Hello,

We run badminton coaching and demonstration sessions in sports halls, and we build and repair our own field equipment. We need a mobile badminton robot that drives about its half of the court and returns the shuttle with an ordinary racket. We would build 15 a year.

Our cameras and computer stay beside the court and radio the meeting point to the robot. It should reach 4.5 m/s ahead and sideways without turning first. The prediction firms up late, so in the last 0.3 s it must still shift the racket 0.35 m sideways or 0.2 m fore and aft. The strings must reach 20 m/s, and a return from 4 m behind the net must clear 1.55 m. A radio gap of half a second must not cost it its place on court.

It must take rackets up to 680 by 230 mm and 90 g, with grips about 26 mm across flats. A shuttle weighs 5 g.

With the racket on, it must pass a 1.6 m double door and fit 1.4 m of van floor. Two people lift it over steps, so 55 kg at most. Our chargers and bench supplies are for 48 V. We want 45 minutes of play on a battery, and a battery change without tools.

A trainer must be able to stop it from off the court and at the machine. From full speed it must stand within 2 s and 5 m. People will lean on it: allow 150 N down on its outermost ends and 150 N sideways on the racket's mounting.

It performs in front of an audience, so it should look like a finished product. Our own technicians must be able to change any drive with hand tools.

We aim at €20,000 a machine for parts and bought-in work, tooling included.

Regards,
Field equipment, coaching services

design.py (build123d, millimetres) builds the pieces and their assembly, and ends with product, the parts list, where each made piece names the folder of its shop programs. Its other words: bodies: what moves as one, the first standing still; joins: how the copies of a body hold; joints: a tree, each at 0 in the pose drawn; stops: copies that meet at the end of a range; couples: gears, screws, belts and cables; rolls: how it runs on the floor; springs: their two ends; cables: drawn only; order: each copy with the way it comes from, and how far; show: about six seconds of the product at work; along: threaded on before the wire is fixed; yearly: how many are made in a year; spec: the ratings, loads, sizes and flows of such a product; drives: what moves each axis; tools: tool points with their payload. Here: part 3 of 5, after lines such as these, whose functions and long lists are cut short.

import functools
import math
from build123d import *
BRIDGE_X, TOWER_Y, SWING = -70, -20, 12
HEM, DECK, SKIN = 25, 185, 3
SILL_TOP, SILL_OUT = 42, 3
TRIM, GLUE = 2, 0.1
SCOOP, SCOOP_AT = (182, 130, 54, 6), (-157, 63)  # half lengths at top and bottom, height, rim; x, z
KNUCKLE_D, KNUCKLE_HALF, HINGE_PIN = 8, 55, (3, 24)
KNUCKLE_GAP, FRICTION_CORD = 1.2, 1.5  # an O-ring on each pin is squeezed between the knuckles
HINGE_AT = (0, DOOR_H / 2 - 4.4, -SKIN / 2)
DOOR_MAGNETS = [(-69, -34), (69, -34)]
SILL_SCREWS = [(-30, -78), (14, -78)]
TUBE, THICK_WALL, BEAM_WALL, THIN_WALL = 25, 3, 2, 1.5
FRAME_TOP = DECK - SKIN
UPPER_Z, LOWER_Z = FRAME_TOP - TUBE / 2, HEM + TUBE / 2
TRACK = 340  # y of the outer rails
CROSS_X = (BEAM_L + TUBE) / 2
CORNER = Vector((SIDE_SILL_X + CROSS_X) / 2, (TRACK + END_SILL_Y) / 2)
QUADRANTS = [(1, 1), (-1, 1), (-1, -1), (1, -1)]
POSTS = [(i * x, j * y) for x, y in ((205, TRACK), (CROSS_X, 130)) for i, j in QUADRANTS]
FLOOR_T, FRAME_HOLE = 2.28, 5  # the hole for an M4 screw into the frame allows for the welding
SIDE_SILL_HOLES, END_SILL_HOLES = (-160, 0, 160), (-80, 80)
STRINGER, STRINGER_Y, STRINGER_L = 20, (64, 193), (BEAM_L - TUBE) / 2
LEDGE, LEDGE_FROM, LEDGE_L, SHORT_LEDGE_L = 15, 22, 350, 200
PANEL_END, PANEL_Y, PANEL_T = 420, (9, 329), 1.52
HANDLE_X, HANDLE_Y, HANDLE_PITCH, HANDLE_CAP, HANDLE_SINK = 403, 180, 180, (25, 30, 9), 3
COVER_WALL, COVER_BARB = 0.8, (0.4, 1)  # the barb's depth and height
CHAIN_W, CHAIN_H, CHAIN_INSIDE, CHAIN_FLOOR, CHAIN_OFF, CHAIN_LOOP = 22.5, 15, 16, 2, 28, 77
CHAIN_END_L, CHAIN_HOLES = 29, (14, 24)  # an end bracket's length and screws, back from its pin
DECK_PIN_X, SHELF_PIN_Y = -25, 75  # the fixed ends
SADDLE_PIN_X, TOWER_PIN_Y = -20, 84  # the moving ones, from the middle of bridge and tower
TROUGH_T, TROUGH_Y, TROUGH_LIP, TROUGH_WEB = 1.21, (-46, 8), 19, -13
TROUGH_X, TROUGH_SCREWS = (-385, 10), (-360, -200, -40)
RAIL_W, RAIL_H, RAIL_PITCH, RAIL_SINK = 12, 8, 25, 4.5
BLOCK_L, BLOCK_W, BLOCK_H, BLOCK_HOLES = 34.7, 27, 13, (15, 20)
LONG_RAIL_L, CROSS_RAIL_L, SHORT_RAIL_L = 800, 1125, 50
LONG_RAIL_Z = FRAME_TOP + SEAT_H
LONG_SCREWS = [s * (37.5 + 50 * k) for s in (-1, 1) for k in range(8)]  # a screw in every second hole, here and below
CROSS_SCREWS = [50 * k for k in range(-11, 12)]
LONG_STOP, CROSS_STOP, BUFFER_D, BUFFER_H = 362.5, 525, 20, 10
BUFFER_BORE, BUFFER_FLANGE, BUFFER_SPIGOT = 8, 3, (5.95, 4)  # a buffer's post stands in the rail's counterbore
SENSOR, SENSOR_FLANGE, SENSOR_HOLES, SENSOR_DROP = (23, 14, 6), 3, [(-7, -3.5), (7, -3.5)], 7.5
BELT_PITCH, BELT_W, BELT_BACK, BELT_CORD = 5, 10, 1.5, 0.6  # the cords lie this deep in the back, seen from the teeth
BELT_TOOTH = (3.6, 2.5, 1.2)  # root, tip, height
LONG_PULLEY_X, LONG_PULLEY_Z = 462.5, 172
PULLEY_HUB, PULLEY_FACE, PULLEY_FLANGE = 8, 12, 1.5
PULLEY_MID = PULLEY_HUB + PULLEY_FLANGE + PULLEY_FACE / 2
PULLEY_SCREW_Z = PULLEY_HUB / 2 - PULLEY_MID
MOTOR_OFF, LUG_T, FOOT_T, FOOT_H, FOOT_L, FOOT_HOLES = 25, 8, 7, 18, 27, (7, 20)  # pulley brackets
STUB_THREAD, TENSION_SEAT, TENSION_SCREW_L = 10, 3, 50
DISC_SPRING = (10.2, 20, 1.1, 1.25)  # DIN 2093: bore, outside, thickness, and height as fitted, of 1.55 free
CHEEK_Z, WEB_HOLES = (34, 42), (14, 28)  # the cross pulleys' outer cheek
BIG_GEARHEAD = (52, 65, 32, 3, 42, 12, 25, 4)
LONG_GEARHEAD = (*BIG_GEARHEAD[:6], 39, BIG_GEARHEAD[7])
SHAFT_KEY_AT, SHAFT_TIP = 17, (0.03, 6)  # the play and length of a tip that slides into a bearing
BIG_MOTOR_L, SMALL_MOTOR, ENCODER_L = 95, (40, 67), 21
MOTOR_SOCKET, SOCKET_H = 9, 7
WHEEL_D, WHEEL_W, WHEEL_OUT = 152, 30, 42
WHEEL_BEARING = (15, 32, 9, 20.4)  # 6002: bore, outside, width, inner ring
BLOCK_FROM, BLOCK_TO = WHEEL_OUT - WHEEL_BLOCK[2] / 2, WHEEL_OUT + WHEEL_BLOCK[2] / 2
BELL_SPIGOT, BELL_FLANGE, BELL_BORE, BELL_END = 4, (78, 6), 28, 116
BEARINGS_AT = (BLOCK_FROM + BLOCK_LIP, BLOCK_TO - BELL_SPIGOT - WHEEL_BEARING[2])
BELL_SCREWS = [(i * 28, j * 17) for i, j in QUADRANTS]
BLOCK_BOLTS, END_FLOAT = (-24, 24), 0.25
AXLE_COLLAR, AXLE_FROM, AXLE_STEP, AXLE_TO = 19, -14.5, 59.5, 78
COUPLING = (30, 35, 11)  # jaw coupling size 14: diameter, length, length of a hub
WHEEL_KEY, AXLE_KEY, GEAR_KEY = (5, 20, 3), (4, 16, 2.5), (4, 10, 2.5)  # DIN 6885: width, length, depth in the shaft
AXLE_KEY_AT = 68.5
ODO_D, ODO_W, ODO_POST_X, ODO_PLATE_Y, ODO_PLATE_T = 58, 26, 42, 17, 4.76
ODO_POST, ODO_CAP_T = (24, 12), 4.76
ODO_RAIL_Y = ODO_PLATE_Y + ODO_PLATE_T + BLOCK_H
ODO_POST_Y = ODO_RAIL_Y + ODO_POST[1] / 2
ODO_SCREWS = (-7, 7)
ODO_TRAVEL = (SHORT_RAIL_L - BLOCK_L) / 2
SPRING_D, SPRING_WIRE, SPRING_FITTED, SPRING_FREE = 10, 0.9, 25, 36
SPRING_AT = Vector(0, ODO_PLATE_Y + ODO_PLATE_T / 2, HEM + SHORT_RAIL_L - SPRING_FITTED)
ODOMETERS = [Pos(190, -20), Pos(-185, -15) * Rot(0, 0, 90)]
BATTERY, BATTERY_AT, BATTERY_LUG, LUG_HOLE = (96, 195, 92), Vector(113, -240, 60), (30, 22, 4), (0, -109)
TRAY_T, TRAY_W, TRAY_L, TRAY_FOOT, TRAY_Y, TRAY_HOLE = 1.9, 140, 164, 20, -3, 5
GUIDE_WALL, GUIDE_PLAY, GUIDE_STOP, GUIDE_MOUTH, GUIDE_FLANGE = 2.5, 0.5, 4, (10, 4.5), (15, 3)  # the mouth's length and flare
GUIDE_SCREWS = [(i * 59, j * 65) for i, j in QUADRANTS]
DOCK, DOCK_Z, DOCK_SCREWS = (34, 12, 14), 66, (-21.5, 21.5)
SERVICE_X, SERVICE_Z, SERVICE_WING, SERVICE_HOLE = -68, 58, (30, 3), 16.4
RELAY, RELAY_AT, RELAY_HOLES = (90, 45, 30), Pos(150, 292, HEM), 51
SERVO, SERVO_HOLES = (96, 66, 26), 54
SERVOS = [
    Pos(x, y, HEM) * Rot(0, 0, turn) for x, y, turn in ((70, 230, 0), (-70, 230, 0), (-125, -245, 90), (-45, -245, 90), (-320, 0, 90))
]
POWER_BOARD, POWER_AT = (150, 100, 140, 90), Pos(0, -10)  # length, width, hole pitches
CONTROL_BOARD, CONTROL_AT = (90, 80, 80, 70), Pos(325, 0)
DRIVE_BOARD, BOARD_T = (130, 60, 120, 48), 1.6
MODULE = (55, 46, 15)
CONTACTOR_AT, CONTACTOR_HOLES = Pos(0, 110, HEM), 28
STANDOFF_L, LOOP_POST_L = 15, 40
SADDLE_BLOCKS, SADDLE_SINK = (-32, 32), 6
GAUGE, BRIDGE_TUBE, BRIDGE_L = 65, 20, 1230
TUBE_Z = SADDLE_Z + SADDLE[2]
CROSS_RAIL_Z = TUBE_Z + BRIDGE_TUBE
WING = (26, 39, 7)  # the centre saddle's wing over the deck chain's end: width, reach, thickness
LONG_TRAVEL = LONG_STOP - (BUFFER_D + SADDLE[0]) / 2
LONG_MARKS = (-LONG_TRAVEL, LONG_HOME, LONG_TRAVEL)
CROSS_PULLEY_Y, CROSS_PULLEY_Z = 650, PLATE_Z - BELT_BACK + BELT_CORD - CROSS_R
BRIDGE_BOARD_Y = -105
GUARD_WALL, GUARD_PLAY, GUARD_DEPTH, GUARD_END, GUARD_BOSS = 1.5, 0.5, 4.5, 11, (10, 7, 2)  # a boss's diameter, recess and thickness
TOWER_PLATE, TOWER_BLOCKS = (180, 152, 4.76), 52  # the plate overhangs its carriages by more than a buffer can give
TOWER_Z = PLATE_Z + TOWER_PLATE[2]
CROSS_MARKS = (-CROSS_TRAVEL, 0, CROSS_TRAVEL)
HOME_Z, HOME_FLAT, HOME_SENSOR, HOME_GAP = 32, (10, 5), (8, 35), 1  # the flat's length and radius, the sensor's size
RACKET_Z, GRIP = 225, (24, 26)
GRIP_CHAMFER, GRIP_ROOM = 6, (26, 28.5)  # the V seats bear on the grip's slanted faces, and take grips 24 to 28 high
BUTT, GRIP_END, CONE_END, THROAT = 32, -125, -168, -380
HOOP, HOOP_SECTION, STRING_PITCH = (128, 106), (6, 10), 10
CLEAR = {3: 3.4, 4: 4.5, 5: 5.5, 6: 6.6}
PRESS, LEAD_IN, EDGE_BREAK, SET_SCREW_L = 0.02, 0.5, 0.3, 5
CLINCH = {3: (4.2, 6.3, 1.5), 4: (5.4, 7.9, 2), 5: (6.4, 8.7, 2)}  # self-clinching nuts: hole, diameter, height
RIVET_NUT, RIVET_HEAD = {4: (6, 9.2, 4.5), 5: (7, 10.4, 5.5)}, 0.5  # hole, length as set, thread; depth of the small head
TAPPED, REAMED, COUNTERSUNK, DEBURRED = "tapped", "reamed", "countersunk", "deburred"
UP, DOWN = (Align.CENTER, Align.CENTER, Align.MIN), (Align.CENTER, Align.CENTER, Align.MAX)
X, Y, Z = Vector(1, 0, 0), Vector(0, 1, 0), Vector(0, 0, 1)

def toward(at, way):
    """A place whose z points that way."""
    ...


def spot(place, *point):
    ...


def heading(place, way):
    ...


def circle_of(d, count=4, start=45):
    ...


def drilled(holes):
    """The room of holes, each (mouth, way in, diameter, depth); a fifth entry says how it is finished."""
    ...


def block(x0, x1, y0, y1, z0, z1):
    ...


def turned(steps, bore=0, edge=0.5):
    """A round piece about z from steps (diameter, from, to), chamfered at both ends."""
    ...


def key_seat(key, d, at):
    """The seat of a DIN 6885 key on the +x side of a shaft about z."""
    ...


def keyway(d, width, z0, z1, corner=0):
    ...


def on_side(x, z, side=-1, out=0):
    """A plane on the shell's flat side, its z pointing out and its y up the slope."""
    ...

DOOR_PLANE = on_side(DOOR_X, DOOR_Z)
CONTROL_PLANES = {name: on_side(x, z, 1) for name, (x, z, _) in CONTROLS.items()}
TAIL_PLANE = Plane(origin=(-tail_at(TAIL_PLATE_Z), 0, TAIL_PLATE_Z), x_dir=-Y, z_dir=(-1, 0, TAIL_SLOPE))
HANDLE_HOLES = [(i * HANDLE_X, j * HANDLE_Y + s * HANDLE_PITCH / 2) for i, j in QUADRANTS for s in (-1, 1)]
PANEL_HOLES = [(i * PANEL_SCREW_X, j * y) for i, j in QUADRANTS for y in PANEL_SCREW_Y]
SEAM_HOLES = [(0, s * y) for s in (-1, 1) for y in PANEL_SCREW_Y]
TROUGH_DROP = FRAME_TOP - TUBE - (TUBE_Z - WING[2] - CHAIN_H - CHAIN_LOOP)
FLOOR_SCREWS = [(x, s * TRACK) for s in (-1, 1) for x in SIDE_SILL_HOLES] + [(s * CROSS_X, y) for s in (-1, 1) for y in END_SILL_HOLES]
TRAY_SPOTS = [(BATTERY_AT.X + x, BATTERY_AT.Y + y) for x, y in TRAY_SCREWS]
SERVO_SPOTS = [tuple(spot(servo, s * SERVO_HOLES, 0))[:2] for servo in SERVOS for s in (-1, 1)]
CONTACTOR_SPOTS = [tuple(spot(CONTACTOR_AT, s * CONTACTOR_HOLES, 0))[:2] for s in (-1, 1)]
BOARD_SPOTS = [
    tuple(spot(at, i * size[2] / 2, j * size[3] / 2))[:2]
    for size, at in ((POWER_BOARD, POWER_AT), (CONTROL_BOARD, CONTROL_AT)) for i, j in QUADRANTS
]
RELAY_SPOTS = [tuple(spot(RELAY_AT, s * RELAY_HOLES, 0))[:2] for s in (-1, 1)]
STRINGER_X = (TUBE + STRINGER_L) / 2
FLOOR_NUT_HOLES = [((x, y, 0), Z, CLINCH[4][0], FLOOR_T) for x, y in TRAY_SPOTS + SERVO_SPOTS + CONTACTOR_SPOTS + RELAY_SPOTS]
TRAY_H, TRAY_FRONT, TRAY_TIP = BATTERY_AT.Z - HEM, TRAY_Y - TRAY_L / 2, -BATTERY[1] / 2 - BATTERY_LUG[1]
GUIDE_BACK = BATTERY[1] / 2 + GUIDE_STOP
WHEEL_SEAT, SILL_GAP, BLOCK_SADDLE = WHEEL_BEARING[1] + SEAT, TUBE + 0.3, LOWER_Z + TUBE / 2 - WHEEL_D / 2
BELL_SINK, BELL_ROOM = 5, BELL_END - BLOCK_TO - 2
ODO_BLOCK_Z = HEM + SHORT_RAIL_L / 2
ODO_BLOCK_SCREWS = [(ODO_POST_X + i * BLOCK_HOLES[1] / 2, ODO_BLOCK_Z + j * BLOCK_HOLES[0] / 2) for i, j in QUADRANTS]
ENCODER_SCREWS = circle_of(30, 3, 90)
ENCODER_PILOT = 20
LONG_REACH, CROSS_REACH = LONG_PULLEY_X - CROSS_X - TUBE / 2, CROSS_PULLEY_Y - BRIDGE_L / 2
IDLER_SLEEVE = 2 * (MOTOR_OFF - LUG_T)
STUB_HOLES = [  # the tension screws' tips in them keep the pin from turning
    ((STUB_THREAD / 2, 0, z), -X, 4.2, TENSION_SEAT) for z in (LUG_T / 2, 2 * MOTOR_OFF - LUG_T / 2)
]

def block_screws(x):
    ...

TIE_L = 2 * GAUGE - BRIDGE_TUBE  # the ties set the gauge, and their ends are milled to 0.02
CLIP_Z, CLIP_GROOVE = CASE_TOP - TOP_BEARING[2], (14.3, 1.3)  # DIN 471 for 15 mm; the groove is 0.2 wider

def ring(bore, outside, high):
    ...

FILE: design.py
def make_circlip():
    with BuildPart() as clip:
        with BuildSketch():
            with Locations((0, 0.4)):
                Circle(8.9)
            with Locations((0, -7.5)):
                Rectangle(10, 5)
            Circle(CLIP_GROOVE[0] / 2, mode=Mode.SUBTRACT)
            Rectangle(3.3, 12, align=(Align.CENTER, Align.MAX), mode=Mode.SUBTRACT)
            with Locations((-3.35, -8.4), (3.35, -8.4)):
                Circle(0.85, mode=Mode.SUBTRACT)
        extrude(amount=1)
    return clip.part


def make_clinch_nut(d):
    hole, across, high = CLINCH[d]
    with BuildPart() as nut:
        Cylinder(across / 2, high, align=UP)
        Cylinder(hole / 2, 0.9, align=DOWN)
        Cylinder(d / 2, 6, mode=Mode.SUBTRACT)
    return nut.part


def make_rivet_nut(d):
    """As set, flush at z = 0; the collar that it folds behind the wall isn't drawn"""
    hole, long, threaded = RIVET_NUT[d]
    with BuildPart() as nut:
        add(drilled([((0, 0, 0), -Z, hole, long, COUNTERSUNK)]))
        Cylinder(d / 2, long, align=DOWN, mode=Mode.SUBTRACT)
        Cylinder(d / 2 + 0.3, long - threaded, align=DOWN, mode=Mode.SUBTRACT)
    return nut.part


def make_chain_end():
    """An energy chain's end bracket; its pin is the y axis, and the links leave toward +x."""
    with BuildPart() as end:
        with BuildSketch(Plane.XZ):
            Circle(CHAIN_H / 2)
            Rectangle(CHAIN_END_L, CHAIN_H, align=(Align.MAX, Align.CENTER))
            Circle(2, mode=Mode.SUBTRACT)
        extrude(amount=CHAIN_W / 2, both=True)
        with Locations((0, 0, CHAIN_FLOOR)):
            Box(2 * CHAIN_END_L, CHAIN_INSIDE, CHAIN_H, mode=Mode.SUBTRACT)
        with Locations([(-x, 0) for x in CHAIN_HOLES]):
            Hole(CLEAR[3] / 2)
    return end.part


def rail_section(length, play):
    w, waist, h = RAIL_W / 2 + play, RAIL_W / 2 - 1 + play, RAIL_H
    with BuildPart() as bar:
        with BuildSketch(Plane.YZ):
            Polygon(
                (0, -play), (w, -play), (w, 0.45 * h), (waist, 0.58 * h), (waist, 0.68 * h), (w, 0.8 * h), (w, h + play), (0, h + play),
                align=None,
            )
            mirror(about=Plane.YZ)
        extrude(amount=length / 2, both=True)
    return bar.part


def profile_rail(length):
    with BuildPart() as rail:
        add(rail_section(length, 0))
        with Locations((0, 0, RAIL_H)):
            with GridLocations(RAIL_PITCH, 1, length // RAIL_PITCH, 1):
                CounterBoreHole(1.75, 3, RAIL_SINK)
    return rail.part


def make_carriage():
    with BuildPart() as carriage:
        with Locations((0, 0, 3)):
            Box(21.7, BLOCK_W, BLOCK_H - 3, align=UP)
            Box(BLOCK_L, BLOCK_W - 1, BLOCK_H - 3.5, align=UP)  # end caps and wipers
        add([rail_section(BLOCK_L, 0.05), *drilled([((x, y, BLOCK_H), -Z, 3, 4) for x, y in block_screws(0)])], mode=Mode.SUBTRACT)
    return carriage.part


def timing_belt(teeth, centres, first=BELT_PITCH / 2):
    """About z, from a pulley at the origin to one at x = centres; the +y run has a tooth at x = first."""
    r = teeth * BELT_PITCH / (2 * math.pi)
    half = centres + math.pi * r

    def point(s, depth):
        back, s = divmod(s % (2 * half), half)
        x, y = (s, r - depth) if s <= centres else (
            centres + (r - depth) * math.sin((s - centres) / r), (r - depth) * math.cos((s - centres) / r),
        )
        return (centres - x, -y, -BELT_W / 2) if back else (x, y, -BELT_W / 2)

    root, tip, high = BELT_TOOTH
    tooth = [(-root / 2, BELT_CORD), (-tip / 2, BELT_CORD + high), (tip / 2, BELT_CORD + high), (root / 2, BELT_CORD)]
    inside = Wire.make_polygon([
        point(first + k * BELT_PITCH + u, depth) for k in range(round(2 * half / BELT_PITCH)) for u, depth in tooth
    ])
    back = (Pos(centres / 2, 0, -BELT_W / 2) * SlotCenterToCenter(centres, 2 * (r + BELT_BACK - BELT_CORD))).wire()
    with BuildPart() as belt:
        extrude(Face(back, [inside]), amount=BELT_W, dir=Z, clean=False)
    return belt.part


def timing_pulley(teeth, bore, key=0):
    """The teeth are centred on z = 0; a keyed pulley has its hub below, with a set screw from -x."""
    tip = teeth * BELT_PITCH / (2 * math.pi) - BELT_CORD
    with BuildPart() as pulley:
        with BuildSketch():
            Circle(tip)
            with PolarLocations(tip, teeth):
                Polygon((0.3, 2.05), (-1.3, 1.3), (-1.3, -1.3), (0.3, -2.05), align=None, mode=Mode.SUBTRACT)
        extrude(amount=PULLEY_FACE / 2, both=True)
        with Locations([(0, 0, s * (PULLEY_FACE + PULLEY_FLANGE) / 2) for s in (-1, 1)]):
            Cylinder(tip + 3, PULLEY_FLANGE)
        if key:
            with Locations((0, 0, -PULLEY_MID)):
                Cylinder(bore / 2 + SET_SCREW_L + 1, PULLEY_HUB, align=UP)
            add([keyway(bore, key, -PULLEY_MID, PULLEY_MID), *drilled([((0, 0, PULLEY_SCREW_Z), -X, 4, tip)])], mode=Mode.SUBTRACT)
        Cylinder(bore / 2, 2 * PULLEY_MID, mode=Mode.SUBTRACT)
    return pulley.part


IDLER_BORE = 26


def make_idler_bearing():
    """The bearings and distance sleeves in a toothed idler, as one."""
    half = PULLEY_FACE / 2 + PULLEY_FLANGE + 0.05
    return turned(
        [
            (16, -IDLER_SLEEVE / 2, -half - 1), (IDLER_BORE + 3, -half - 1, -half), (IDLER_BORE - 0.1, -half, half),
            (IDLER_BORE + 3, half, half + 1), (16, half + 1, IDLER_SLEEVE / 2),
        ],
        STUB_THREAD + 0.05,
    )


def gearhead(head):
    """Its face is z = 0, and its shaft points up."""
    d, long, pilot, high, circle, shaft = head[:6]
    with BuildPart() as case:
        add(turned([(d, -long, -14.4), (d - 0.6, -14.4, -14), (d, -14, 0), (pilot, 0, high)]))
        add(
            [
                turned([(shaft + 6.1, -12.05, -5.95), (shaft + 0.1, -5.95, high + 1)], edge=0.1),
                *drilled([((x, y, 0), -Z, 4, 9) for x, y in circle_of(circle)]),
            ],
            mode=Mode.SUBTRACT,
        )
    return case.part


def output_shaft(head, steadied=True):
    """A gearhead's shaft, with the key that it comes with on +x; a journal at its tip slides into a steady bearing."""
    (shaft, long, key), (play, journal) = head[5:], SHAFT_TIP
    steps = [(shaft, -6, long - journal), (shaft - play, long - journal, long)] if steadied else [(shaft, -6, long)]
    with BuildPart() as output:
        add(turned([(shaft + 6, -12, -6), *steps]))
        add(key_seat((key, 2 * key + 6, 0.6 * key), shaft, SHAFT_KEY_AT))
    return output.part


def make_big_motor():
    """Behind its gearhead; the sockets for winding and encoder are in its back."""
    d, front = BIG_GEARHEAD[:2]
    with BuildPart() as motor:
        add(turned([(d - 8, -front - BIG_MOTOR_L, 15 - front - BIG_MOTOR_L), (d, 15 - front - BIG_MOTOR_L, -front)]))
        with Locations([(x, 0, -front - BIG_MOTOR_L) for x in (-MOTOR_SOCKET, MOTOR_SOCKET)]):
            Box(14, 10, SOCKET_H, align=DOWN)
    return motor.part


def make_small_motor():
    return turned([(SMALL_MOTOR[0], -SMALL_MOTOR[1], 0)])


def make_motor_cap():
    """Brush cover and encoder, with their two sockets."""
    with BuildPart() as cap:
        add(turned([(SMALL_MOTOR[0] - 1, -ENCODER_L, 0)], edge=1))
        with Locations([(x, 0, -ENCODER_L) for x in (-MOTOR_SOCKET, MOTOR_SOCKET)]):
            Box(12, 14, SOCKET_H, align=DOWN)
    return cap.part


def omni_wheel(d, wide, roller_d, roller_l, count):
    """The carrier and the rollers of a double-row omni wheel about z; a roller lies on -y."""
    r, row = d / 2, wide / 4
    places = [
        Pos(0, 0, side * row) * Rot(0, 0, (k + (side > 0) / 2) * 360 / count - 90) * Pos(r - roller_d / 2, 0)
        for side in (-1, 1) for k in range(count)
    ]
    with BuildPart() as roller:
        with BuildSketch():
            with BuildLine():
                end = roller_d / 2 - r + math.sqrt(r**2 - roller_l**2 / 4)
                ThreePointArc((end, -roller_l / 2), (roller_d / 2, 0), (end, roller_l / 2))
                Polyline((end, roller_l / 2), (0, roller_l / 2), (0, -roller_l / 2), (end, -roller_l / 2))
            make_face()
        revolve(axis=Axis.Y)
    with BuildPart() as rollers:
        with Locations(places):
            add(roller.part)
    with BuildPart() as carrier:
        with Locations((0, 0, -row), (0, 0, row)):
            Cylinder(r - 3, 6)
        with Locations(places):
            Box(roller_d + 2, roller_l, 8, mode=Mode.SUBTRACT)
        Cylinder(d / 12 + 6, wide)
        if d > 100:
            with PolarLocations(r / 2, 6):
                Cylinder(13, wide, mode=Mode.SUBTRACT)
    return carrier.part, rollers.part


def make_drive_wheel():
    carrier, rollers = omni_wheel(WHEEL_D, WHEEL_W, 14, 20, 14)
    with BuildPart() as wheel:
        add(carrier)
        Cylinder(WHEEL_BEARING[0] / 2 + 0.01, WHEEL_W, mode=Mode.SUBTRACT)
        add(keyway(WHEEL_BEARING[0], WHEEL_KEY[0], -WHEEL_W, WHEEL_W), mode=Mode.SUBTRACT)
    return wheel.part, rollers


ODO_FLAT = Vector(0, 2.5, -ODO_W / 4)  # where a measuring wheel's set screw bears on the encoder's shaft


def make_measuring_wheel():
    carrier, rollers = omni_wheel(ODO_D, ODO_W, 12, 16, 5)
    with BuildPart() as wheel:
        add(carrier)
        Cylinder(3.01, ODO_W, mode=Mode.SUBTRACT)
        add(drilled([((0, 0, ODO_FLAT.Z), Y, 4, ODO_D / 2)]), mode=Mode.SUBTRACT)
    return wheel.part, rollers


ENCODER = (38, 35)

def make_encoder():
    with BuildPart() as case:
        add(turned([(ENCODER[0], -ENCODER[1], 0), (ENCODER_PILOT, 0, 4)]))
        add(
            [turned([(10.1, -10.05, -4.95), (6.1, -4.95, 5)], edge=0.1), *drilled([((x, y, 0), -Z, 3, 6) for x, y in ENCODER_SCREWS])],
            mode=Mode.SUBTRACT,
        )
    return case.part, turned([(10, -10, -5), (6, -5, 20)]) - block(-3, 3, ODO_FLAT.Y, 4, 10, 21)


def make_handle():
    """A strap handle along y, the cap that holds each end down, and the bright cover that snaps over a cap, open toward -y."""
    reach, (wide, long, high), (barb, lip) = HANDLE_PITCH / 2, HANDLE_CAP, COVER_BARB
    with BuildPart() as strap:
        with BuildSketch(Plane.YZ):
            with BuildLine():
                end = reach - long / 2
                ThreePointArc((-end, 1), (0, 19), (end, 1))
                ThreePointArc((-end, 6), (0, 25), (end, 6))
                Line((-end, 1), (-end, 6))
                Line((end, 1), (end, 6))
            make_face()
        extrude(amount=11, both=True)
        fillet(strap.edges().filter_by(GeomType.CIRCLE), 1.5)
    with BuildPart() as cap:
        with BuildSketch():
            RectangleRounded(wide, long, 2.5)
        extrude(amount=high)
        fillet(cap.edges().group_by(Axis.Z)[-1], 1.5)
        with GridLocations(wide, 1, 2, 1):
            Box(2 * barb, long / 2, lip, align=UP, mode=Mode.SUBTRACT)
        plain = cap.part
        with Locations((0, 0, high)):
            CounterBoreHole(CLEAR[5] / 2, 5, HANDLE_SINK)
    with BuildPart() as cover:
        with BuildSketch():
            RectangleRounded(wide + 2 * COVER_WALL, long + 2 * COVER_WALL, 2.5 + COVER_WALL)
        extrude(amount=high + COVER_WALL)
        fillet(cover.edges().group_by(Axis.Z)[-1], 1.5 + COVER_WALL)
        add([plain, block(-wide, wide, -long, 2.5 - long / 2, 0, high - 1.5)], mode=Mode.SUBTRACT)
    return strap.part, cap.part, cover.part


def make_battery():
    """Lug, switch and pull face the door; the socket in its back slides onto the dock plug."""
    face, (lug, _, thick) = -BATTERY[1] / 2, BATTERY_LUG
    with BuildPart() as pack:
        Box(*BATTERY, align=UP)
        fillet(pack.edges().filter_by(Axis.Y), 5)
        add(block(-lug / 2, lug / 2, TRAY_TIP, face, 0, thick))
        add(block(-25, 25, face - 22, face, 68, 76) - block(-19, 19, face - 16, face, 0, BATTERY[2]))  # pull
        with Locations((28, face, 45)):
            Box(13, SOCKET_H, 19)  # on switch
        with Locations((0, -face, DOCK_Z)):
            Box(DOCK[0] + 0.4, 2 * DOCK[1] + 1, DOCK[2] + 0.4, mode=Mode.SUBTRACT)
        add(drilled([((*LUG_HOLE, 0), Z, CLEAR[5], thick)]), mode=Mode.SUBTRACT)
    return pack.part


DOCK_FLANGE = (52, 3)


def make_dock_plug():
    """The back of its flange is y = 0."""
    wide, nose, high = DOCK
    with BuildPart() as plug:
        add(block(-wide / 2, wide / 2, -GUIDE_STOP - nose, SOCKET_H, -high / 2, high / 2))
        chamfer(plug.edges().group_by(Axis.Y)[0], 1.5)
        Box(*DOCK_FLANGE, high, align=(Align.CENTER, Align.MAX, Align.CENTER))
        add(drilled([((x, 0, 0), -Y, 3, DOCK_FLANGE[1]) for x in DOCK_SCREWS]), mode=Mode.SUBTRACT)
    return plug.part


SERVO_SOCKETS = {"supply": (-32, -20), "motor": (32, -20), "encoder": (32, 20), "bus in": (-32, 20), "bus out": (-8, 20), "limits": (-8, 0)}
RELAY_SOCKETS = {"control": (-28, -12), "stop": (28, -12)}


def flanged_case(size, holes, sockets):
    with BuildPart() as case:
        Box(2 * holes + 12, size[1], 3, align=UP)
        Box(*size, align=UP)
        with Locations([(x, y, size[2]) for x, y in sockets.values()]):
            Box(18, 10, SOCKET_H, align=UP)
        add(drilled([((s * holes, 0, 0), Z, CLEAR[4], 3) for s in (-1, 1)]), mode=Mode.SUBTRACT)
    return case.part


def make_servo_drive():
    return flanged_case(SERVO, SERVO_HOLES, SERVO_SOCKETS)


def make_stop_relay():
    with BuildPart() as relay:
        add(flanged_case(RELAY, RELAY_HOLES, RELAY_SOCKETS))
        with Locations((0, 14, RELAY[2])):
            Cylinder(4.5, 70, align=UP)  # the aerial stands by the shell's plastic wall
    return relay.part


def make_drive_module():
    with BuildPart() as module:
        Box(*MODULE, align=UP)
        fillet(module.edges().filter_by(Axis.Z), 2)
        with Locations((0, 0, MODULE[2])):
            with GridLocations(6, 1, 8, 1):
                Box(3, MODULE[1], 4, mode=Mode.SUBTRACT)
    return module.part


CONTACTOR_H, CONTACTOR_POLES = 58, {"in": (10, 0), "out": (-10, 0), "coil": (0, 13)}


def make_contactor():
    with BuildPart() as contactor:
        with BuildSketch():
            SlotCenterToCenter(2 * CONTACTOR_HOLES, 14)
        extrude(amount=3)
        Cylinder(20, CONTACTOR_H - 8, align=UP)
        with Locations(list(CONTACTOR_POLES.values())):
            Cylinder(5, CONTACTOR_H, align=UP)
        add(drilled([((s * CONTACTOR_HOLES, 0, 0), Z, CLEAR[4], 3) for s in (-1, 1)]), mode=Mode.SUBTRACT)
    return contactor.part


BUTTON_DEPTH = 28


def make_stop_button():
    """Body with its mushroom head, fixing ring and contact block; the panel's face is z = 0."""
    with BuildPart() as button:
        add(turned([(16, -9.5, 0), (20, 0, 5), (13, 5, 13)]))
        with Locations((0, 0, 12)):
            Cylinder(15, 15, align=UP)
        fillet(button.edges().group_by(Axis.Z)[-1], 7)
    with BuildPart() as contacts:
        add(block(-10, 10, -10, 10, -BUTTON_DEPTH, -9.5))
    return button.part, ring(16, 21, 4), contacts.part


START_DEPTH = 18


def make_start_button():
    """The panel's face is z = 0."""
    return turned([(10, -START_DEPTH, -12), (12, -12, 0), (14, 0, 1.5), (9, 1.5, 1.8)], edge=0.2)


SERVICE_BACK, SERVICE_FRONT, RING_FROM, LEAD_PLUG_END = 12, 11.5, 5.5, Vector(0, -28, 22.5)


def make_service_socket():
    """GX16 panel socket, its nut, an angled plug and a cap for it; the panel's back is z = 0."""
    with BuildPart() as socket:
        add(turned([(16, -SERVICE_BACK, -2.5), (19, -2.5, 0), (16, 0, SERVICE_FRONT)]))
        add(drilled([((0, 0, 1), Z, 13.2, SERVICE_FRONT)]), mode=Mode.SUBTRACT)
    with BuildPart() as plug:
        add(turned([(19, RING_FROM, 15), (17, 15, 31)]))
        Cylinder(8, SERVICE_FRONT, align=UP, mode=Mode.SUBTRACT)
        add([turned([(12.9, 1.1, 15)]), toward(LEAD_PLUG_END, Y) * turned([(11, 0, 8), (14, 8, 26)])])
    with BuildPart() as cap:
        add(turned([(19, RING_FROM, SERVICE_FRONT + 1.5)], edge=1))
        Cylinder(8, SERVICE_FRONT, align=UP, mode=Mode.SUBTRACT)
    return socket.part, make_thin_nut(16, 18, 2), plug.part, cap.part


def make_thin_nut(d, flats, high):
    with BuildPart() as nut:
        with BuildSketch():
            RegularPolygon(flats / 2, 6, major_radius=False)
            Circle(d / 2, mode=Mode.SUBTRACT)
        extrude(amount=high)
    return nut.part


def make_home_sensor():
    return turned([(HOME_SENSOR[0], 0, HOME_SENSOR[1])])


def make_limit_sensor():
    """Its back is z = 0; the flange lies on -y, and the lead leaves toward +x."""
    long, wide, high = SENSOR
    with BuildPart() as sensor:
        Box(long, wide, SENSOR_FLANGE, align=UP)
        add(block(-long / 2, long / 2, 0, wide / 2, 0, high))
        with Locations(SENSOR_HOLES):
            Hole(CLEAR[3] / 2)
    return sensor.part


HOOP_X = THROAT - HOOP[0]


def make_racket_grip():
    def octagon(x, grow):
        with BuildSketch(Plane.YZ.offset(x)) as section:
            Rectangle(GRIP[0] + grow, GRIP[1] + grow)
            chamfer(section.vertices(), GRIP_CHAMFER + 0.28 * grow)
        return section.sketch

    sections = [octagon(*row) for row in ((BUTT, 2), (BUTT - 2, 5), (BUTT - 8, 5), (BUTT - 15, 0), (GRIP_END + 8, 0), (GRIP_END, -6))]
    with BuildPart() as grip:
        loft(sections, ruled=True)
    return grip.part


def make_racket_frame():
    thick, deep = HOOP_SECTION
    with BuildPart() as frame:
        with BuildSketch(Plane.XZ):
            with Locations((HOOP_X, 0)):
                Ellipse(HOOP[1], HOOP[0], rotation=90)
                Ellipse(HOOP[1] - thick, HOOP[0] - thick, rotation=90, mode=Mode.SUBTRACT)
        extrude(amount=deep / 2, both=True)
        with BuildSketch():
            Polygon(
                (GRIP_END, 0), (GRIP_END, 9), (CONE_END, 4.5), (CONE_END - 4, 3.5), (THROAT + 14, 3.5), (THROAT - 3, 4.6), (THROAT - 3, 0),
                align=None,
            )
        revolve(axis=Axis.X)
    return frame.part


def make_racket_strings():
    a, b, r = HOOP[0] - HOOP_SECTION[0], HOOP[1] - HOOP_SECTION[0], 0.35
    with BuildPart() as strings:
        with Locations([(HOOP_X, -r - 0.02, (k + 0.5) * STRING_PITCH) for k in range(-9, 9)]):
            Box(2 * a, 2 * r, 2 * r)
        with Locations([(HOOP_X + (k + 0.5) * STRING_PITCH, r + 0.02, 0) for k in range(-11, 11)]):
            Box(2 * r, 2 * r, 2 * b)
        with BuildSketch(Plane.XZ):
            with Locations((HOOP_X, 0)):
                Ellipse(a, b)
        extrude(amount=2, both=True, mode=Mode.INTERSECT)
    return strings.part


# Layout: where each copy lies, on which body, how it is joined and when it goes in

PLACES, BODIES, JOINS, SCREWS = {}, {"base": []}, [], {}
JOINTS, COUPLES, STOPS, SPRINGS, DRIVES, TYRES = [], [], [], [], [], []
SCREW_STANDARDS = {"Cap": "ISO4762", "Button": "ISO7380"}


def put(piece, body, *places):
    first = len(PLACES.setdefault(piece, [])) + 1
    PLACES[piece] += places
    names = [f"{piece}-{first + k}" for k in range(len(places))]
    BODIES.setdefault(body, []).extend(names)
    return names


def join(these, those, how):
    JOINS.extend([a, b, how] for a in these for b in those)


def step(names, way=None, travel=60):
    return {"put": names, "from": way, "travel": travel} if way is not None else {"put": names}


def by_way(names, *moves):
    return {"put": names, "path": list(moves)}


def group(name, steps, way=None, travel=60):
    return [{"group": name, "steps": steps}, step(["@" + name], way, travel)]


def screws(head, d, length, body, place, points, way=Z, beyond=2):
    """Screws whose heads bear at these points of a place and face that way."""
    name = f"{head} screw M{d}x{length}"
    SCREWS[name] = (SCREW_STANDARDS[head], d, length)
    return step(put(name, body, *[place * toward(point, way) for point in points]), heading(place, way), length + beyond)


def at_height(points, z):
    return [(x, y, z) for x, y in points]


def hinge(name, on, place, **more):
    JOINTS.append({"name": name, "type": "hinge", "on": on, "moves": name, "at": place.position, "axis": heading(place, Z), **more})


def bearing(kind, shaft_body, seat_body, place):
    return put(f"{kind} inner ring", shaft_body, place) + put(f"{kind} outer ring", seat_body, place)


def key_place(key, d, at):
    return Plane(origin=(d / 2 - key[2], 0, at), x_dir=Z, z_dir=X).location


def make_key(key):
    with BuildPart() as feather:
        with BuildSketch():
            SlotOverall(key[1], key[0])
        extrude(amount=key[0])
    return feather.part


def board_posts(body, place, way):
    """Four standoffs on a face, and the screws that will hold a drive board and its guard on them."""
    corners = [(i * DRIVE_BOARD[2] / 2, j * DRIVE_BOARD[3] / 2) for i, j in QUADRANTS]
    posts = step(put("Standoff", body, *[place * toward((x, y, 0), way) for x, y in corners]), heading(place, way), 8)
    return posts, screws("Button", 3, 8, body, place, at_height(corners, way.Z * (STANDOFF_L + BOARD_T + GUARD_BOSS[2])), way)


def drive_board(body, place, *moves):
    card, module, up = put("Drive board", body, place), put("Drive module", body, place * Pos(0, 0, BOARD_T)), heading(place, Z)
    join(module, card, "solder")
    steps = [step(put("Board guard", body, place)), *group(f"{body} board", [step(card), step(module, up)], up)]
    return [{"group": f"{body} drive", "steps": steps}, by_way([f"@{body} drive"], *moves)]


def sensor_magnet(piece, body, place, seat):
    magnet = put(piece, body, place)
    join(magnet, [seat], "glue")
    return step(magnet, -Z, 10)


def big_gearmotor(kind, body, place):
    return put(f"{kind} gearhead", "base", place) + put(f"{kind} gearhead shaft", body, place) + put(f"{kind} motor", "base", place)


def small_gearmotor(kind, head, fixed, turning, place, turn=0):
    back = place * Pos(0, 0, -head[1])
    return (
        put(f"{kind} gearhead", fixed, place) + put(f"{kind} gearhead shaft", turning, place * Rot(0, 0, turn))
        + put(f"{kind} motor", fixed, back) + put(f"{kind} encoder", fixed, back * Pos(0, 0, -SMALL_MOTOR[1]))
    )


def pulley_on(piece, body, place, bore):
    """The steps of a pulley and of its set screw."""
    middle = place * Pos(0, 0, MOTOR_OFF)
    grub = put("Set screw", body, middle * toward((-bore / 2 - SET_SCREW_L, 0, PULLEY_SCREW_Z), -X))
    return step(put(piece, body, middle), heading(place, Z), 45), step(grub, heading(place, -X), 25)


def steady_bearing(kind, turning, housing, fixed, place):
    """Pressed into its housing; the shaft's tip slides in dry, and comes out again."""
    rings = bearing(f"{kind} bearing", turning, fixed, place)
    join(rings[1:], housing, "press")
    return step(rings, heading(place, -Z))


def outer_bearing(kind, turning, shaft, fixed, place):
    """Beyond a belt's pulley, flush with the shaft's end. Its housing slides over it, and comes off again."""
    rings = bearing(f"{kind} bearing", turning, fixed, place)
    join(rings[:1], shaft, "glue")  # medium retaining compound, cured before the belt is tensioned
    return step(rings, heading(place, Z))


def foot_screws(place):
    return screws("Cap", 5, 10, "base", place, [(LONG_REACH + THICK_WALL, 0, -z) for z in FOOT_HOLES], X, TUBE)


def rivet_nuts(d, wall, points, way):
    nuts = put(f"Rivet nut M{d}", "base", *[toward(point, way) for point in points])
    join(nuts, [wall], "crimp")  # set with a rivet nut tool
    return step(nuts, way, 15)


def clinch_nuts(d, body, sheet, place, points):
    nuts = put(f"Clinch nut M{d}", body, *[place * toward(point, -Z) for point in points])
    join(nuts, sheet, "press")
    return [step(sheet), step(nuts, -Z, 10)]


def chain_end(piece, body, place):
    points = [(-x, 0, CHAIN_FLOOR - CHAIN_H / 2) for x in CHAIN_HOLES]
    return [step(put(piece, body, place), heading(place, Z)), screws("Button", 3, 6, body, place, points)]


def fitted_trough(piece, body, place, screw, screw_places, nut_holes, chain, fixed_end):
    steps = [*clinch_nuts(3, body, put(piece, body, place), place, [hole[0] for hole in nut_holes]), *chain_end(chain, body, fixed_end)]
    return [*group(piece.lower(), steps, -Z), screws("Button", *screw, body, place, [(x, 0, -TROUGH_T) for x in screw_places], -Z)]


def deck_bearers(beams, crosses):
    """The steps that weld them in, and the seam ties. The chain runs where the fourth short ledge would lie."""
    ties = put("Seam tie", "base", *[Rot(0, 0, turn) * Pos(0, TRACK / 2, DECK - TUBE / 2) for turn in (0, 180)])
    stringers, ledges = [], []
    for tie, beam in zip(ties, beams):
        join([tie], [beam, beams[2]], "weld")
    for i, j in QUADRANTS:
        pair = put("Stringer", "base", *[Pos(i * STRINGER_X, j * y, DECK - STRINGER / 2) * Rot(0, 0, 90 - 90 * i) for y in STRINGER_Y])
        join(pair, [ties[j < 0], crosses[i < 0]], "weld")
        stringers += pair
        rows = [("Ledge", LEDGE_L, TRACK - TUBE / 2, -j, beams[j < 0]), ("Short ledge", SHORT_LEDGE_L, TUBE / 2, j, beams[2])]
        for piece, length, y, side, beam in rows[:1] if i == j == -1 else rows:
            ledges += put(piece, "base", Pos(i * (LEDGE_FROM + length / 2), j * y, DECK) * Rot(-90 if side > 0 else 180, 0, 0))
            join(ledges[-1:], [beam], "weld")
    return [step(members, Z) for members in (ties, ledges, stringers)], ties


def frame():
    """TIG welded in a jig, the top seams ground flush, ledges and rail seats stitched on; milled, and then the rivet nuts are set."""
    sides = put("Side sill", "base", *[Rot(0, 0, turn) * Pos(0, TRACK, LOWER_Z) for turn in (0, 180)])
    ends = put("End sill", "base", *[Rot(0, 0, turn) * Pos(0, CROSS_X, LOWER_Z) for turn in (-90, 90)])
    corners = put(
        "Corner sill", "base", *[Pos(i * CORNER.X, j * CORNER.Y, LOWER_Z) * Rot(0, 0, 90 * k - 45) for k, (i, j) in enumerate(QUADRANTS)],
    )
    posts = put("Post", "base", *[Pos(x, y, (LOWER_Z + UPPER_Z) / 2) for x, y in POSTS])
    beams = put("Deck beam", "base", *[Pos(0, y, UPPER_Z) for y in (TRACK, -TRACK, 0)])
    crosses = put("Cross tube", "base", *[Rot(0, 0, turn) * Pos(-CROSS_X, 0, UPPER_Z) for turn in (180, 0)])
    for k, (i, j) in enumerate(QUADRANTS):
        join([corners[k], posts[k]], [sides[j < 0]], "weld")
        join([corners[k], posts[k + 4]], [ends[i < 0]], "weld")
        join([posts[k]], [beams[j < 0]], "weld")
        join([posts[k + 4]], [crosses[i < 0]], "weld")
    join(beams, crosses, "weld")
    seats = put("Rail seat", "base", *[Pos(0, y, FRAME_TOP) for y in (TRACK, -TRACK, 0)])
    for seat, beam in zip(seats, beams):
        join([seat], [beam], "weld")
    bearers, ties = deck_bearers(beams, crosses)
    steps = [step(sides), *[step(tubes, Z) for tubes in (corners, ends, posts, crosses, beams, seats)], *bearers]
    steps.append(rivet_nuts(4, beams[2], [(x, 0, FRAME_TOP - TUBE) for x in TROUGH_SCREWS], -Z))
    for side, end, cross, tie, s in zip(sides, ends, crosses, ties, (1, -1)):
        steps.append(rivet_nuts(4, tie, [(x, y, DECK) for x, y in SEAM_HOLES if y * s > 0], Z))
        steps.append(rivet_nuts(4, side, [(x, s * TRACK, HEM) for x in SIDE_SILL_HOLES], -Z))
        steps.append(rivet_nuts(4, end, [(s * CROSS_X, y, HEM) for y in END_SILL_HOLES], -Z))
        for d, holes in ((5, HANDLE_HOLES), (4, PANEL_HOLES)):
            steps.append(rivet_nuts(d, cross, [(x, y, FRAME_TOP) for x, y in holes if x * s > 0], Z))
    return group("frame", steps)


WHEEL_NAMES = [f"{end} {side} wheel" for end, side in (("front", "left"), ("rear", "left"), ("rear", "right"), ("front", "right"))]


def wheel_unit(name, place):
    inward, side = heading(place, Z), heading(place, X)
    housing, axle, bell = put("Wheel block", "base", place), put("Wheel axle", name, place), put("Motor bell", "base", place)
    outer, inner = (bearing("Wheel bearing", name, "base", place * Pos(0, 0, at)) for at in BEARINGS_AT)
    motor = big_gearmotor("Big", name, place * Pos(0, 0, BELL_END) * Rot(180, 0, 0))
    wheel = put("Omni wheel", name, place) + put("Omni wheel rollers", name, place)
    join([outer[0], inner[0]], axle, "press")
    join([outer[1], inner[1]], housing, "press")
    coupling = put("Coupling", name, place * Pos(0, 0, AXLE_TO - COUPLING[2]))
    join(coupling, axle + motor[1:2], "clamp")
    hinge(name, "base", place)
    TYRES.append([name, wheel[1]])
    # the drive's own speed limit, 5 m/s over the ground
    DRIVES.append({"joint": name, "by": motor[:2], "rated": 4.8, "peak": 12, "speed": 2700})
    return [
        {"group": f"{name} unit", "steps": [
            step(housing), step(outer, inward),
            *group(
                f"{name} axle",
                [
                    step(axle), step(inner, inward),
                    step(put("Axle key", name, place * key_place(AXLE_KEY, BIG_GEARHEAD[5], AXLE_KEY_AT)), side, 40),
                ],
                inward, 100,
            ),
            *group(
                f"{name} motor",
                [
                    step(motor), step(coupling, -inward), step(bell, -inward),
                    screws("Cap", 4, 55, "base", place, at_height(circle_of(BIG_GEARHEAD[4]), BLOCK_TO + BELL_SINK), -Z),
                ],
                inward,
            ),
            screws("Cap", 5, 16, "base", place, at_height(BELL_SCREWS, BLOCK_TO + BELL_FLANGE[1])),
        ]},
        by_way([f"@{name} unit"], Z * 20, inward * -330),  # motor first, in over the corner sill
        screws("Cap", 6, 16, "base", place, [(x, BLOCK_SADDLE - THICK_WALL, WHEEL_OUT) for x in BLOCK_BOLTS], -Y, 2 * TUBE),
        step(put("Wheel spacer", name, place), -inward),
        step(put("Wheel key", name, place * key_place(WHEEL_KEY, WHEEL_BEARING[0], 0)), side, 20),
        step(wheel, -inward, 150),
        step(put("Wheel washer", name, place * Pos(0, 0, -WHEEL_W / 2 - 1.6)), -inward),
        screws("Cap", 6, 12, name, place, [(0, 0, -WHEEL_W / 2 - 1.6)], -Z),
    ]


ODO_FACE = Plane(origin=(0, ODO_PLATE_Y + ODO_PLATE_T, 0), x_dir=X, z_dir=-Y).location


def odometer(number, place):
    lift, spin, out = f"odometer {number} lift", f"odometer {number} wheel", heading(place, -Y)
    track = place * Plane(origin=(ODO_POST_X, ODO_RAIL_Y, ODO_BLOCK_Z), x_dir=Z, z_dir=-Y).location
    face, axle, top = place * ODO_FACE, place * ODO_FACE * Pos(0, ODO_D / 2), HEM + SHORT_RAIL_L
    hub = axle * Pos(0, 0, ODO_PLATE_Y + ODO_PLATE_T)
    carriage, cap, spring = (
        put("Carriage", lift, track), put("Odometer cap", "base", place * Pos(0, 0, top)),
        put("Odometer spring", "base", place * Pos(SPRING_AT))
    )
    encoder, wheel = (
        put("Odometer encoder", lift, axle) + put("Odometer encoder shaft", spin, axle),
        put("Measuring wheel", spin, hub) + put("Measuring wheel rollers", spin, hub)
    )
    JOINTS.append({
        "name": lift, "type": "slide", "on": "base", "moves": lift, "at": track.position, "axis": Z, "range": [-ODO_TRAVEL, ODO_TRAVEL],
        "holds_by": "load",
    })
    hinge(spin, lift, hub)
    STOPS.extend(
        {"joint": lift, "at": at, "between": [carriage[0], other]} for at, other in ((-ODO_TRAVEL, "Floor plate-1"), (ODO_TRAVEL, cap[0]))
    )
    SPRINGS.append({"copy": spring[0], "from": [lift, spot(place, SPRING_AT)], "to": ["base", spot(place, SPRING_AT + Z * SPRING_FITTED)]})
    post_screws = [(ODO_POST_X + x, ODO_POST_Y) for x in ODO_SCREWS]
    return [
        *group(f"odometer {number}", [
            step(put("Odometer post", "base", place * Pos(ODO_POST_X, ODO_POST_Y, HEM))),
            step(put("Short rail", "base", track), out),
            screws("Cap", 3, 10, "base", track, [(s * RAIL_PITCH / 2, 0, RAIL_H - RAIL_SINK) for s in (-1, 1)]),
            step(carriage, Z), step(put("Odometer slider", lift, face), out),
            screws("Button", 3, 8, lift, face, at_height(ODO_BLOCK_SCREWS, ODO_PLATE_T)),
            step(encoder, -out), screws("Button", 3, 8, lift, axle, at_height(ENCODER_SCREWS, ODO_PLATE_T)),
            step(wheel, out), step(put("Set screw", spin, hub * toward(ODO_FLAT + Y * SET_SCREW_L, Y)), Z, 30), step(spring, Z),
            step(cap, Z),
            screws("Cap", 4, 12, "base", place, at_height(post_screws, top + ODO_CAP_T)),
        ], Z, 60),
        screws("Button", 4, 10, "base", place, at_height(post_screws, HEM - FLOOR_T), -Z),
    ]


BOARD_Z = HEM + STANDOFF_L
BATTERY_PLACE = Pos(BATTERY_AT)
SERVICE = BATTERY_PLACE * Plane(origin=(SERVICE_X, TRAY_FRONT + SERVICE_WING[1], SERVICE_Z), x_dir=X, z_dir=-Y).location
DOCK_PLACE = BATTERY_PLACE * Pos(0, GUIDE_BACK, DOCK_Z)


def battery_bay():
    """Tray and guide come in from the side, over the frame's sill."""
    tray = put("Battery tray", "base", BATTERY_PLACE * Pos(0, 0, -TRAY_H))
    nuts = [
        *clinch_nuts(4, "base", tray, BATTERY_PLACE, at_height(GUIDE_SCREWS, -TRAY_T)),
        clinch_nuts(5, "base", tray, BATTERY_PLACE, [(*LUG_HOLE, -TRAY_T)])[1],
    ]
    guide = [
        step(put("Battery guide", "base", BATTERY_PLACE)), step(put("Dock plug", "base", DOCK_PLACE), -Y, 220),
        screws("Button", 3, 6, "base", DOCK_PLACE, [(x, GUIDE_WALL, 0) for x in DOCK_SCREWS], Y),
    ]
    return [
        {"group": "tray", "steps": nuts}, by_way(["@tray"], Z * 30, X * -15, Y * -260),
        screws("Button", 4, 6, "base", Pos(), at_height(TRAY_SPOTS, HEM + TRAY_T)),
        {"group": "guide", "steps": guide}, by_way(["@guide"], X * 195, Z * -5, Y * -260),
        screws("Button", 4, 8, "base", BATTERY_PLACE, at_height(GUIDE_SCREWS, GUIDE_FLANGE[1])),
        step(put("Service socket", "base", SERVICE), Y, 30),
        step(put("Service socket nut", "base", SERVICE * Pos(0, 0, SERVICE_WING[1])), -Y, 30),
    ]


def floor():
    """The floor plate is fitted out on the bench, and goes under the frame with all that it carries."""
    under = Pos(0, 0, HEM - FLOOR_T)
    steps = [
        *clinch_nuts(4, "base", put("Floor plate", "base", under), under, [hole[0] for hole in FLOOR_NUT_HOLES]),
        *[s for number, place in enumerate(ODOMETERS, 1) for s in odometer(number, place)],
        step(put("Servo drive", "base", *SERVOS) + put("Contactor", "base", CONTACTOR_AT) + put("Stop relay", "base", RELAY_AT), Z, 70),
        screws("Button", 4, 8, "base", Pos(), at_height(SERVO_SPOTS + CONTACTOR_SPOTS + RELAY_SPOTS, HEM + 3)),
        step(put("Floor standoff", "base", *[Pos(x, y, HEM) for x, y in BOARD_SPOTS]), Z),
        screws("Button", 3, 6, "base", under, at_height(BOARD_SPOTS, 0), -Z),
        step(put("Power board", "base", POWER_AT * Pos(0, 0, BOARD_Z)) + put("Control board", "base", CONTROL_AT * Pos(0, 0, BOARD_Z)), Z),
        screws("Button", 3, 6, "base", Pos(), at_height(BOARD_SPOTS, BOARD_Z + BOARD_T)),
    ]
    return [*group("floor", steps, -Z, 120), screws("Button", 4, 12, "base", Pos(), at_height(FLOOR_SCREWS, HEM - FLOOR_T), -Z)]


LONG_MOTOR = Plane(origin=(-LONG_PULLEY_X, MOTOR_OFF, LONG_PULLEY_Z), x_dir=X, z_dir=-Y).location
IDLER = Rot(0, 0, 180) * LONG_MOTOR
OPPOSITE = Pos(0, 0, 2 * MOTOR_OFF) * Rot(180, 0, 0)  # the second bracket of a pair, beyond the pulley
LONG_SENSORS = [Plane(origin=(x, -STRINGER_Y[0] - STRINGER / 2, DECK - SENSOR_DROP), x_dir=X, z_dir=-Y).location for x in LONG_MARKS]


def long_drive():
    """The fork's second bracket is screwed down once the nut has drawn it onto the idler's sleeve."""
    motor, middle, washer = big_gearmotor("Long", "long pulley", LONG_MOTOR), IDLER * Pos(0, 0, MOTOR_OFF), IDLER * toward((0, 0, -2), -Z)
    outside, face_screws = LONG_MOTOR * Pos(0, 0, CHEEK_Z[0]), circle_of(LONG_GEARHEAD[4])
    flange = put("Bearing flange", "base", outside)
    hinge("long pulley", "base", LONG_MOTOR)
    hinge("idler", "base", middle * Rot(180, 0, 0))
    DRIVES.append({"joint": "long slide", "by": motor[:2], "rated": 120, "peak": 200, "speed": 2750})
    return [
        step(put("Long motor bracket", "base", LONG_MOTOR), -X), foot_screws(LONG_MOTOR),
        step(motor, Y), screws("Button", 4, 16, "base", LONG_MOTOR, at_height(face_screws, LUG_T)),
        *pulley_on("Long pulley", "long pulley", LONG_MOTOR, LONG_GEARHEAD[5]),
        outer_bearing("Pulley", "long pulley", motor[1:2], "base", outside), step(flange, -Y),
        step(put("Long motor bracket", "base", LONG_MOTOR * OPPOSITE), -Y), foot_screws(LONG_MOTOR * OPPOSITE),
        screws("Button", 4, 16, "base", LONG_MOTOR * OPPOSITE, at_height(face_screws, 0), -Z),
        step(put("Idler bracket", "base", IDLER, IDLER * OPPOSITE), X), foot_screws(IDLER),
        step(put("Idler", "idler", middle) + put("Idler bearing", "base", middle), X, 80), step(put("Idler pin", "base", IDLER), Y, 80),
        step(put("Idler washer", "base", IDLER * Pos(0, 0, -2)), -Y), step(put("Idler spring", "base", washer), -Y),
        step(put("Idler nut", "base", washer * Pos(0, 0, DISC_SPRING[3])), -Y), foot_screws(IDLER * OPPOSITE),
        screws(
            "Cap", 4, TENSION_SCREW_L, "base", IDLER, [Vector(at) + X * (TENSION_SCREW_L - TENSION_SEAT) for at, *_ in STUB_HOLES], X, TUBE,
        ),
        step(put("Limit sensor", "base", *LONG_SENSORS), -Y, 20),
        step(put("Sensor screw", "base", *[place * Pos(u, v, SENSOR_FLANGE) for place in LONG_SENSORS for u, v in SENSOR_HOLES]), -Y, 15),
    ]


BUTTON, START, CHARGE = CONTROL_PLANES["stop"].location, CONTROL_PLANES["start"].location, CONTROL_PLANES["charge"].offset(-SKIN).location


def controls():
    out = heading(BUTTON, Z)
    return [
        step(put("Stop button", "base", BUTTON), out, 30), step(put("Stop button ring", "base", BUTTON * Pos(0, 0, -SKIN - 4)), -out, 30),
        step(put("Start button", "base", START), out, 30), step(put("Start button nut", "base", START * Pos(0, 0, -SKIN - 3)), -out, 30),
        step(put("Charge socket", "base", CHARGE), -out, 30), step(put("Charge socket nut", "base", CHARGE * Pos(0, 0, SKIN)), out, 30),
        step(put("Charge cap", "base", CHARGE), out, 30),
    ]


def bodywork():
    shell, door = put("Shell", "base", Pos()), DOOR_PLANE.location
    steps = [step(shell)]
    trims = [("Grille", Pos(), X), ("Tail plate", TAIL_PLANE.offset(GLUE).location, -X)]
    for hand, side in (("Right", -1), ("Left", 1)):
        trims += [
            (f"{hand} headlamp", Pos(), X + Y * side), (f"{hand} tail lamp", Pos(), Y * side - X),
            ("Scoop rim", on_side(*SCOOP_AT, side, GLUE).location, Y * side),
        ]
    for piece, place, way in trims:
        steps.append(step(put(piece, "base", place), way.normalized(), 30))
        join(steps[-1]["put"], shell, "glue")
    leaf, surround, out = put("Door", "door", door), put("Door frame", "base", door), heading(door, Z)
    magnets = [
        put("Door magnet", body, *[door * Pos(x, y, z) for x, y in DOOR_MAGNETS])
        for body, z in (("door", -SKIN), ("base", -SKIN - GLUE - 2))
    ]
    pins = [put("Hinge pin", "base", door * toward(Vector(HINGE_AT) + X * s * (KNUCKLE_HALF - 8), X * s)) for s in (-1, 1)]
    in_gap = KNUCKLE_HALF + KNUCKLE_GAP / 2
    rings = put("Friction ring", "base", *[door * toward(Vector(HINGE_AT) + X * s * in_gap, X * s) for s in (-1, 1)])
    join(magnets[0], leaf, "glue")
    join(magnets[1] + pins[0] + pins[1] + shell, surround, "glue")
    # the rings hold it open with 80 N mm against its own 25, and two pairs of magnets hold it shut
    hinge("door", "base", door * toward(HINGE_AT, -X), range=[0, 138], holds_by=rings[:1] + leaf)
    STOPS.extend({"joint": "door", "at": at, "between": leaf + other} for at, other in zip(JOINTS[-1]["range"], (surround, shell)))
    steps += group(
        "door",
        [
            step(surround), step(magnets[1], out), *group("door leaf", [step(leaf), step(magnets[0], -out)], out), step(rings, out),
            step(pins[0], -X), step(pins[1], X),
        ],
        -out, 40,
    )
    steps += [step(put("Sill screw", "base", *[door * Pos(x, y, SILL_OUT) for x, y in SILL_SCREWS]), out, 15), *controls()]
    return [*group("shell", steps, Z, 250), step(put("Stop button contacts", "base", BUTTON), heading(BUTTON, -Z), 20)]


BRIDGE = Pos(BRIDGE_X, 0, 0)
TOWER = Pos(BRIDGE_X, TOWER_Y, 0)
TOWER_BODIES = ("tower", "pinion 1", "pinion 2", "swing")
GANTRY_BODIES = ("bridge", "right pulley", "left pulley", *TOWER_BODIES)
LONG_RAILS = [Pos(0, y, LONG_RAIL_Z) for y in (-TRACK, 0, TRACK)]
CROSS_RAILS = [BRIDGE * Pos(x, 0, CROSS_RAIL_Z) * Rot(0, 0, 90) for x in (-GAUGE, GAUGE)]
TROUGH, SHELF = Pos(0, 0, FRAME_TOP - TUBE), BRIDGE * Pos(-GAUGE, 0, TUBE_Z) * Rot(0, 0, 90)
DECK_CHAIN = (  # the fixed end and the moving one
    TROUGH * Pos(DECK_PIN_X, -CHAIN_OFF, CHAIN_H / 2 - TROUGH_DROP) * Rot(0, 0, 180),
    BRIDGE * Pos(SADDLE_PIN_X, -CHAIN_OFF, TUBE_Z - WING[2] - CHAIN_H / 2) * Rot(0, 180, 0),
)
BRIDGE_CHAIN = (
    SHELF * Pos(SHELF_PIN_Y, -CHAIN_OFF, CHAIN_H / 2),
    TOWER * Pos(CHAIN_OFF - GAUGE, TOWER_PIN_Y, TOWER_Z + LOOP_POST_L + CHAIN_H / 2) * Rot(0, 0, 90),
)

def deck():
    steps, covers = [], []
    for i, j in QUADRANTS:
        middle = Pos(i * HANDLE_X, j * HANDLE_Y, DECK)
        ends = [middle * Rot(0, 0, turn) * Pos(0, HANDLE_PITCH / 2) for turn in (0, 180)]
        caps = put("Handle cap", "base", *ends)
        steps.append(step(put("Handle strap", "base", middle) + caps, Z))
        for cap, end in zip(caps, ends):
            covers += put("Handle cover", "base", end)
            join(covers[-1:], [cap], "snap")
    steps += [screws("Button", 5, 25, "base", Pos(), at_height(HANDLE_HOLES, DECK + HANDLE_CAP[2] - HANDLE_SINK)), step(covers, Z, 20)]
    for name, rail in zip(put("Long rail", "base", *LONG_RAILS), LONG_RAILS):
        blocks = [step(put("Carriage", "bridge", BRIDGE * rail * Pos(x, 0)), X * math.copysign(1, x), LONG_RAIL_L) for x in SADDLE_BLOCKS]
        front, rear = (
            screws("Cap", 3, 10, "base", rail, [(x, 0, RAIL_H - RAIL_SINK) for x in LONG_SCREWS if x * end > 0]) for end in (1, -1)
        )
        steps += [
            *group(f"{name} with carriages", [step([name]), *blocks], Z), front, {**rear, "aside": {b["put"][0]: X * 250 for b in blocks}},
        ]
    return steps


def deck_panels():
    """They go on last, and so come off first: each pair straight up, with the gantry run to the other end."""
    top, gantry = DECK + PANEL_T, [name for body in GANTRY_BODIES for name in BODIES[body]]
    front = put("Deck panel", "base", Pos(0, 0, DECK), Pos(0, 0, top) * Rot(180, 0, 0))
    rear = put("Deck panel", "base", Pos(0, 0, top) * Rot(0, 180, 0)) + put("Narrow deck panel", "base", Pos(0, 0, DECK) * Rot(0, 0, 180))
    at_tail, at_nose = ({"aside": dict.fromkeys(gantry, X * (end * LONG_TRAVEL - BRIDGE_X))} for end in (-1, 1))
    return [
        step(front, Z) | at_tail, step(rear, Z) | at_nose, screws("Button", 4, 16, "base", Pos(), at_height(PANEL_HOLES, top)),
        screws("Button", 4, 12, "base", Pos(), at_height(SEAM_HOLES, top)) | at_nose,
    ]


def buffers(body, rails, at):
    """The rings, and the steps that fit them."""
    places = [rail * Pos(s * at, 0, RAIL_H) for rail in rails for s in (-1, 1)]
    posts, rings = put("Buffer post", body, *places), put("Buffer", body, *[place * Pos(0, 0, BUFFER_FLANGE) for place in places])
    for post, rubber in zip(posts, rings):
        join([rubber], [post], "press")
    tops = [spot(place, 0, 0, BUFFER_FLANGE + BUFFER_H) for place in places]
    return rings, [step(posts, Z), step(rings, Z), screws("Cap", 3, 30, body, Pos(), tops)]


def slide(name, on, moves, axis, at, travel, runner, ends):
    limits = [-travel - at, travel - at]
    JOINTS.append({"name": name, "type": "slide", "on": on, "moves": moves, "at": (BRIDGE_X, 0, TUBE_Z), "axis": axis, "range": limits})
    STOPS.extend({"joint": name, "at": limit, "between": [runner, end]} for limit, end in zip(limits, ends))


CROSS_MOTORS = {
    hand: BRIDGE * Plane(origin=(-MOTOR_OFF, s * CROSS_PULLEY_Y, CROSS_PULLEY_Z), x_dir=Y * -s, z_dir=X).location
    for hand, s in (("right", -1), ("left", 1))
}
BRIDGE_BOARD = BRIDGE * Pos(0, BRIDGE_BOARD_Y, TUBE_Z - STANDOFF_L - BOARD_T)
CROSS_SENSORS = [BRIDGE * Plane(origin=(TIE_L / 2, y, CROSS_RAIL_Z - SENSOR_DROP), x_dir=-Y, z_dir=-X).location for y in CROSS_MARKS]


def cross_rail_screws(rail, places):
    return screws("Cap", 3, 8, "bridge", rail, [(y, 0, RAIL_H - RAIL_SINK) for y in places])


def cross_rails():
    """The front rail is set against a straightedge and screwed down; the rear one has only its end screws, finger tight."""
    (rear, front), steps = CROSS_RAILS, []
    for name, rail in zip(put("Cross rail", "bridge", *CROSS_RAILS), CROSS_RAILS):
        blocks = [step(put("Carriage", "tower", rail * Pos(TOWER_Y + s * TOWER_BLOCKS, 0)), Y * s, 700) for s in (-1, 1)]
        steps += group(f"{name} with carriages", [step([name]), *blocks], Z)
    return [
        *steps, cross_rail_screws(front, [y for y in CROSS_SCREWS if y <= 0]),
        cross_rail_screws(front, [y for y in CROSS_SCREWS if y > 0]) | {"aside": {b["put"][0]: Y * -250 for b in blocks}},
        cross_rail_screws(rear, (CROSS_SCREWS[0], CROSS_SCREWS[-1])),
    ]
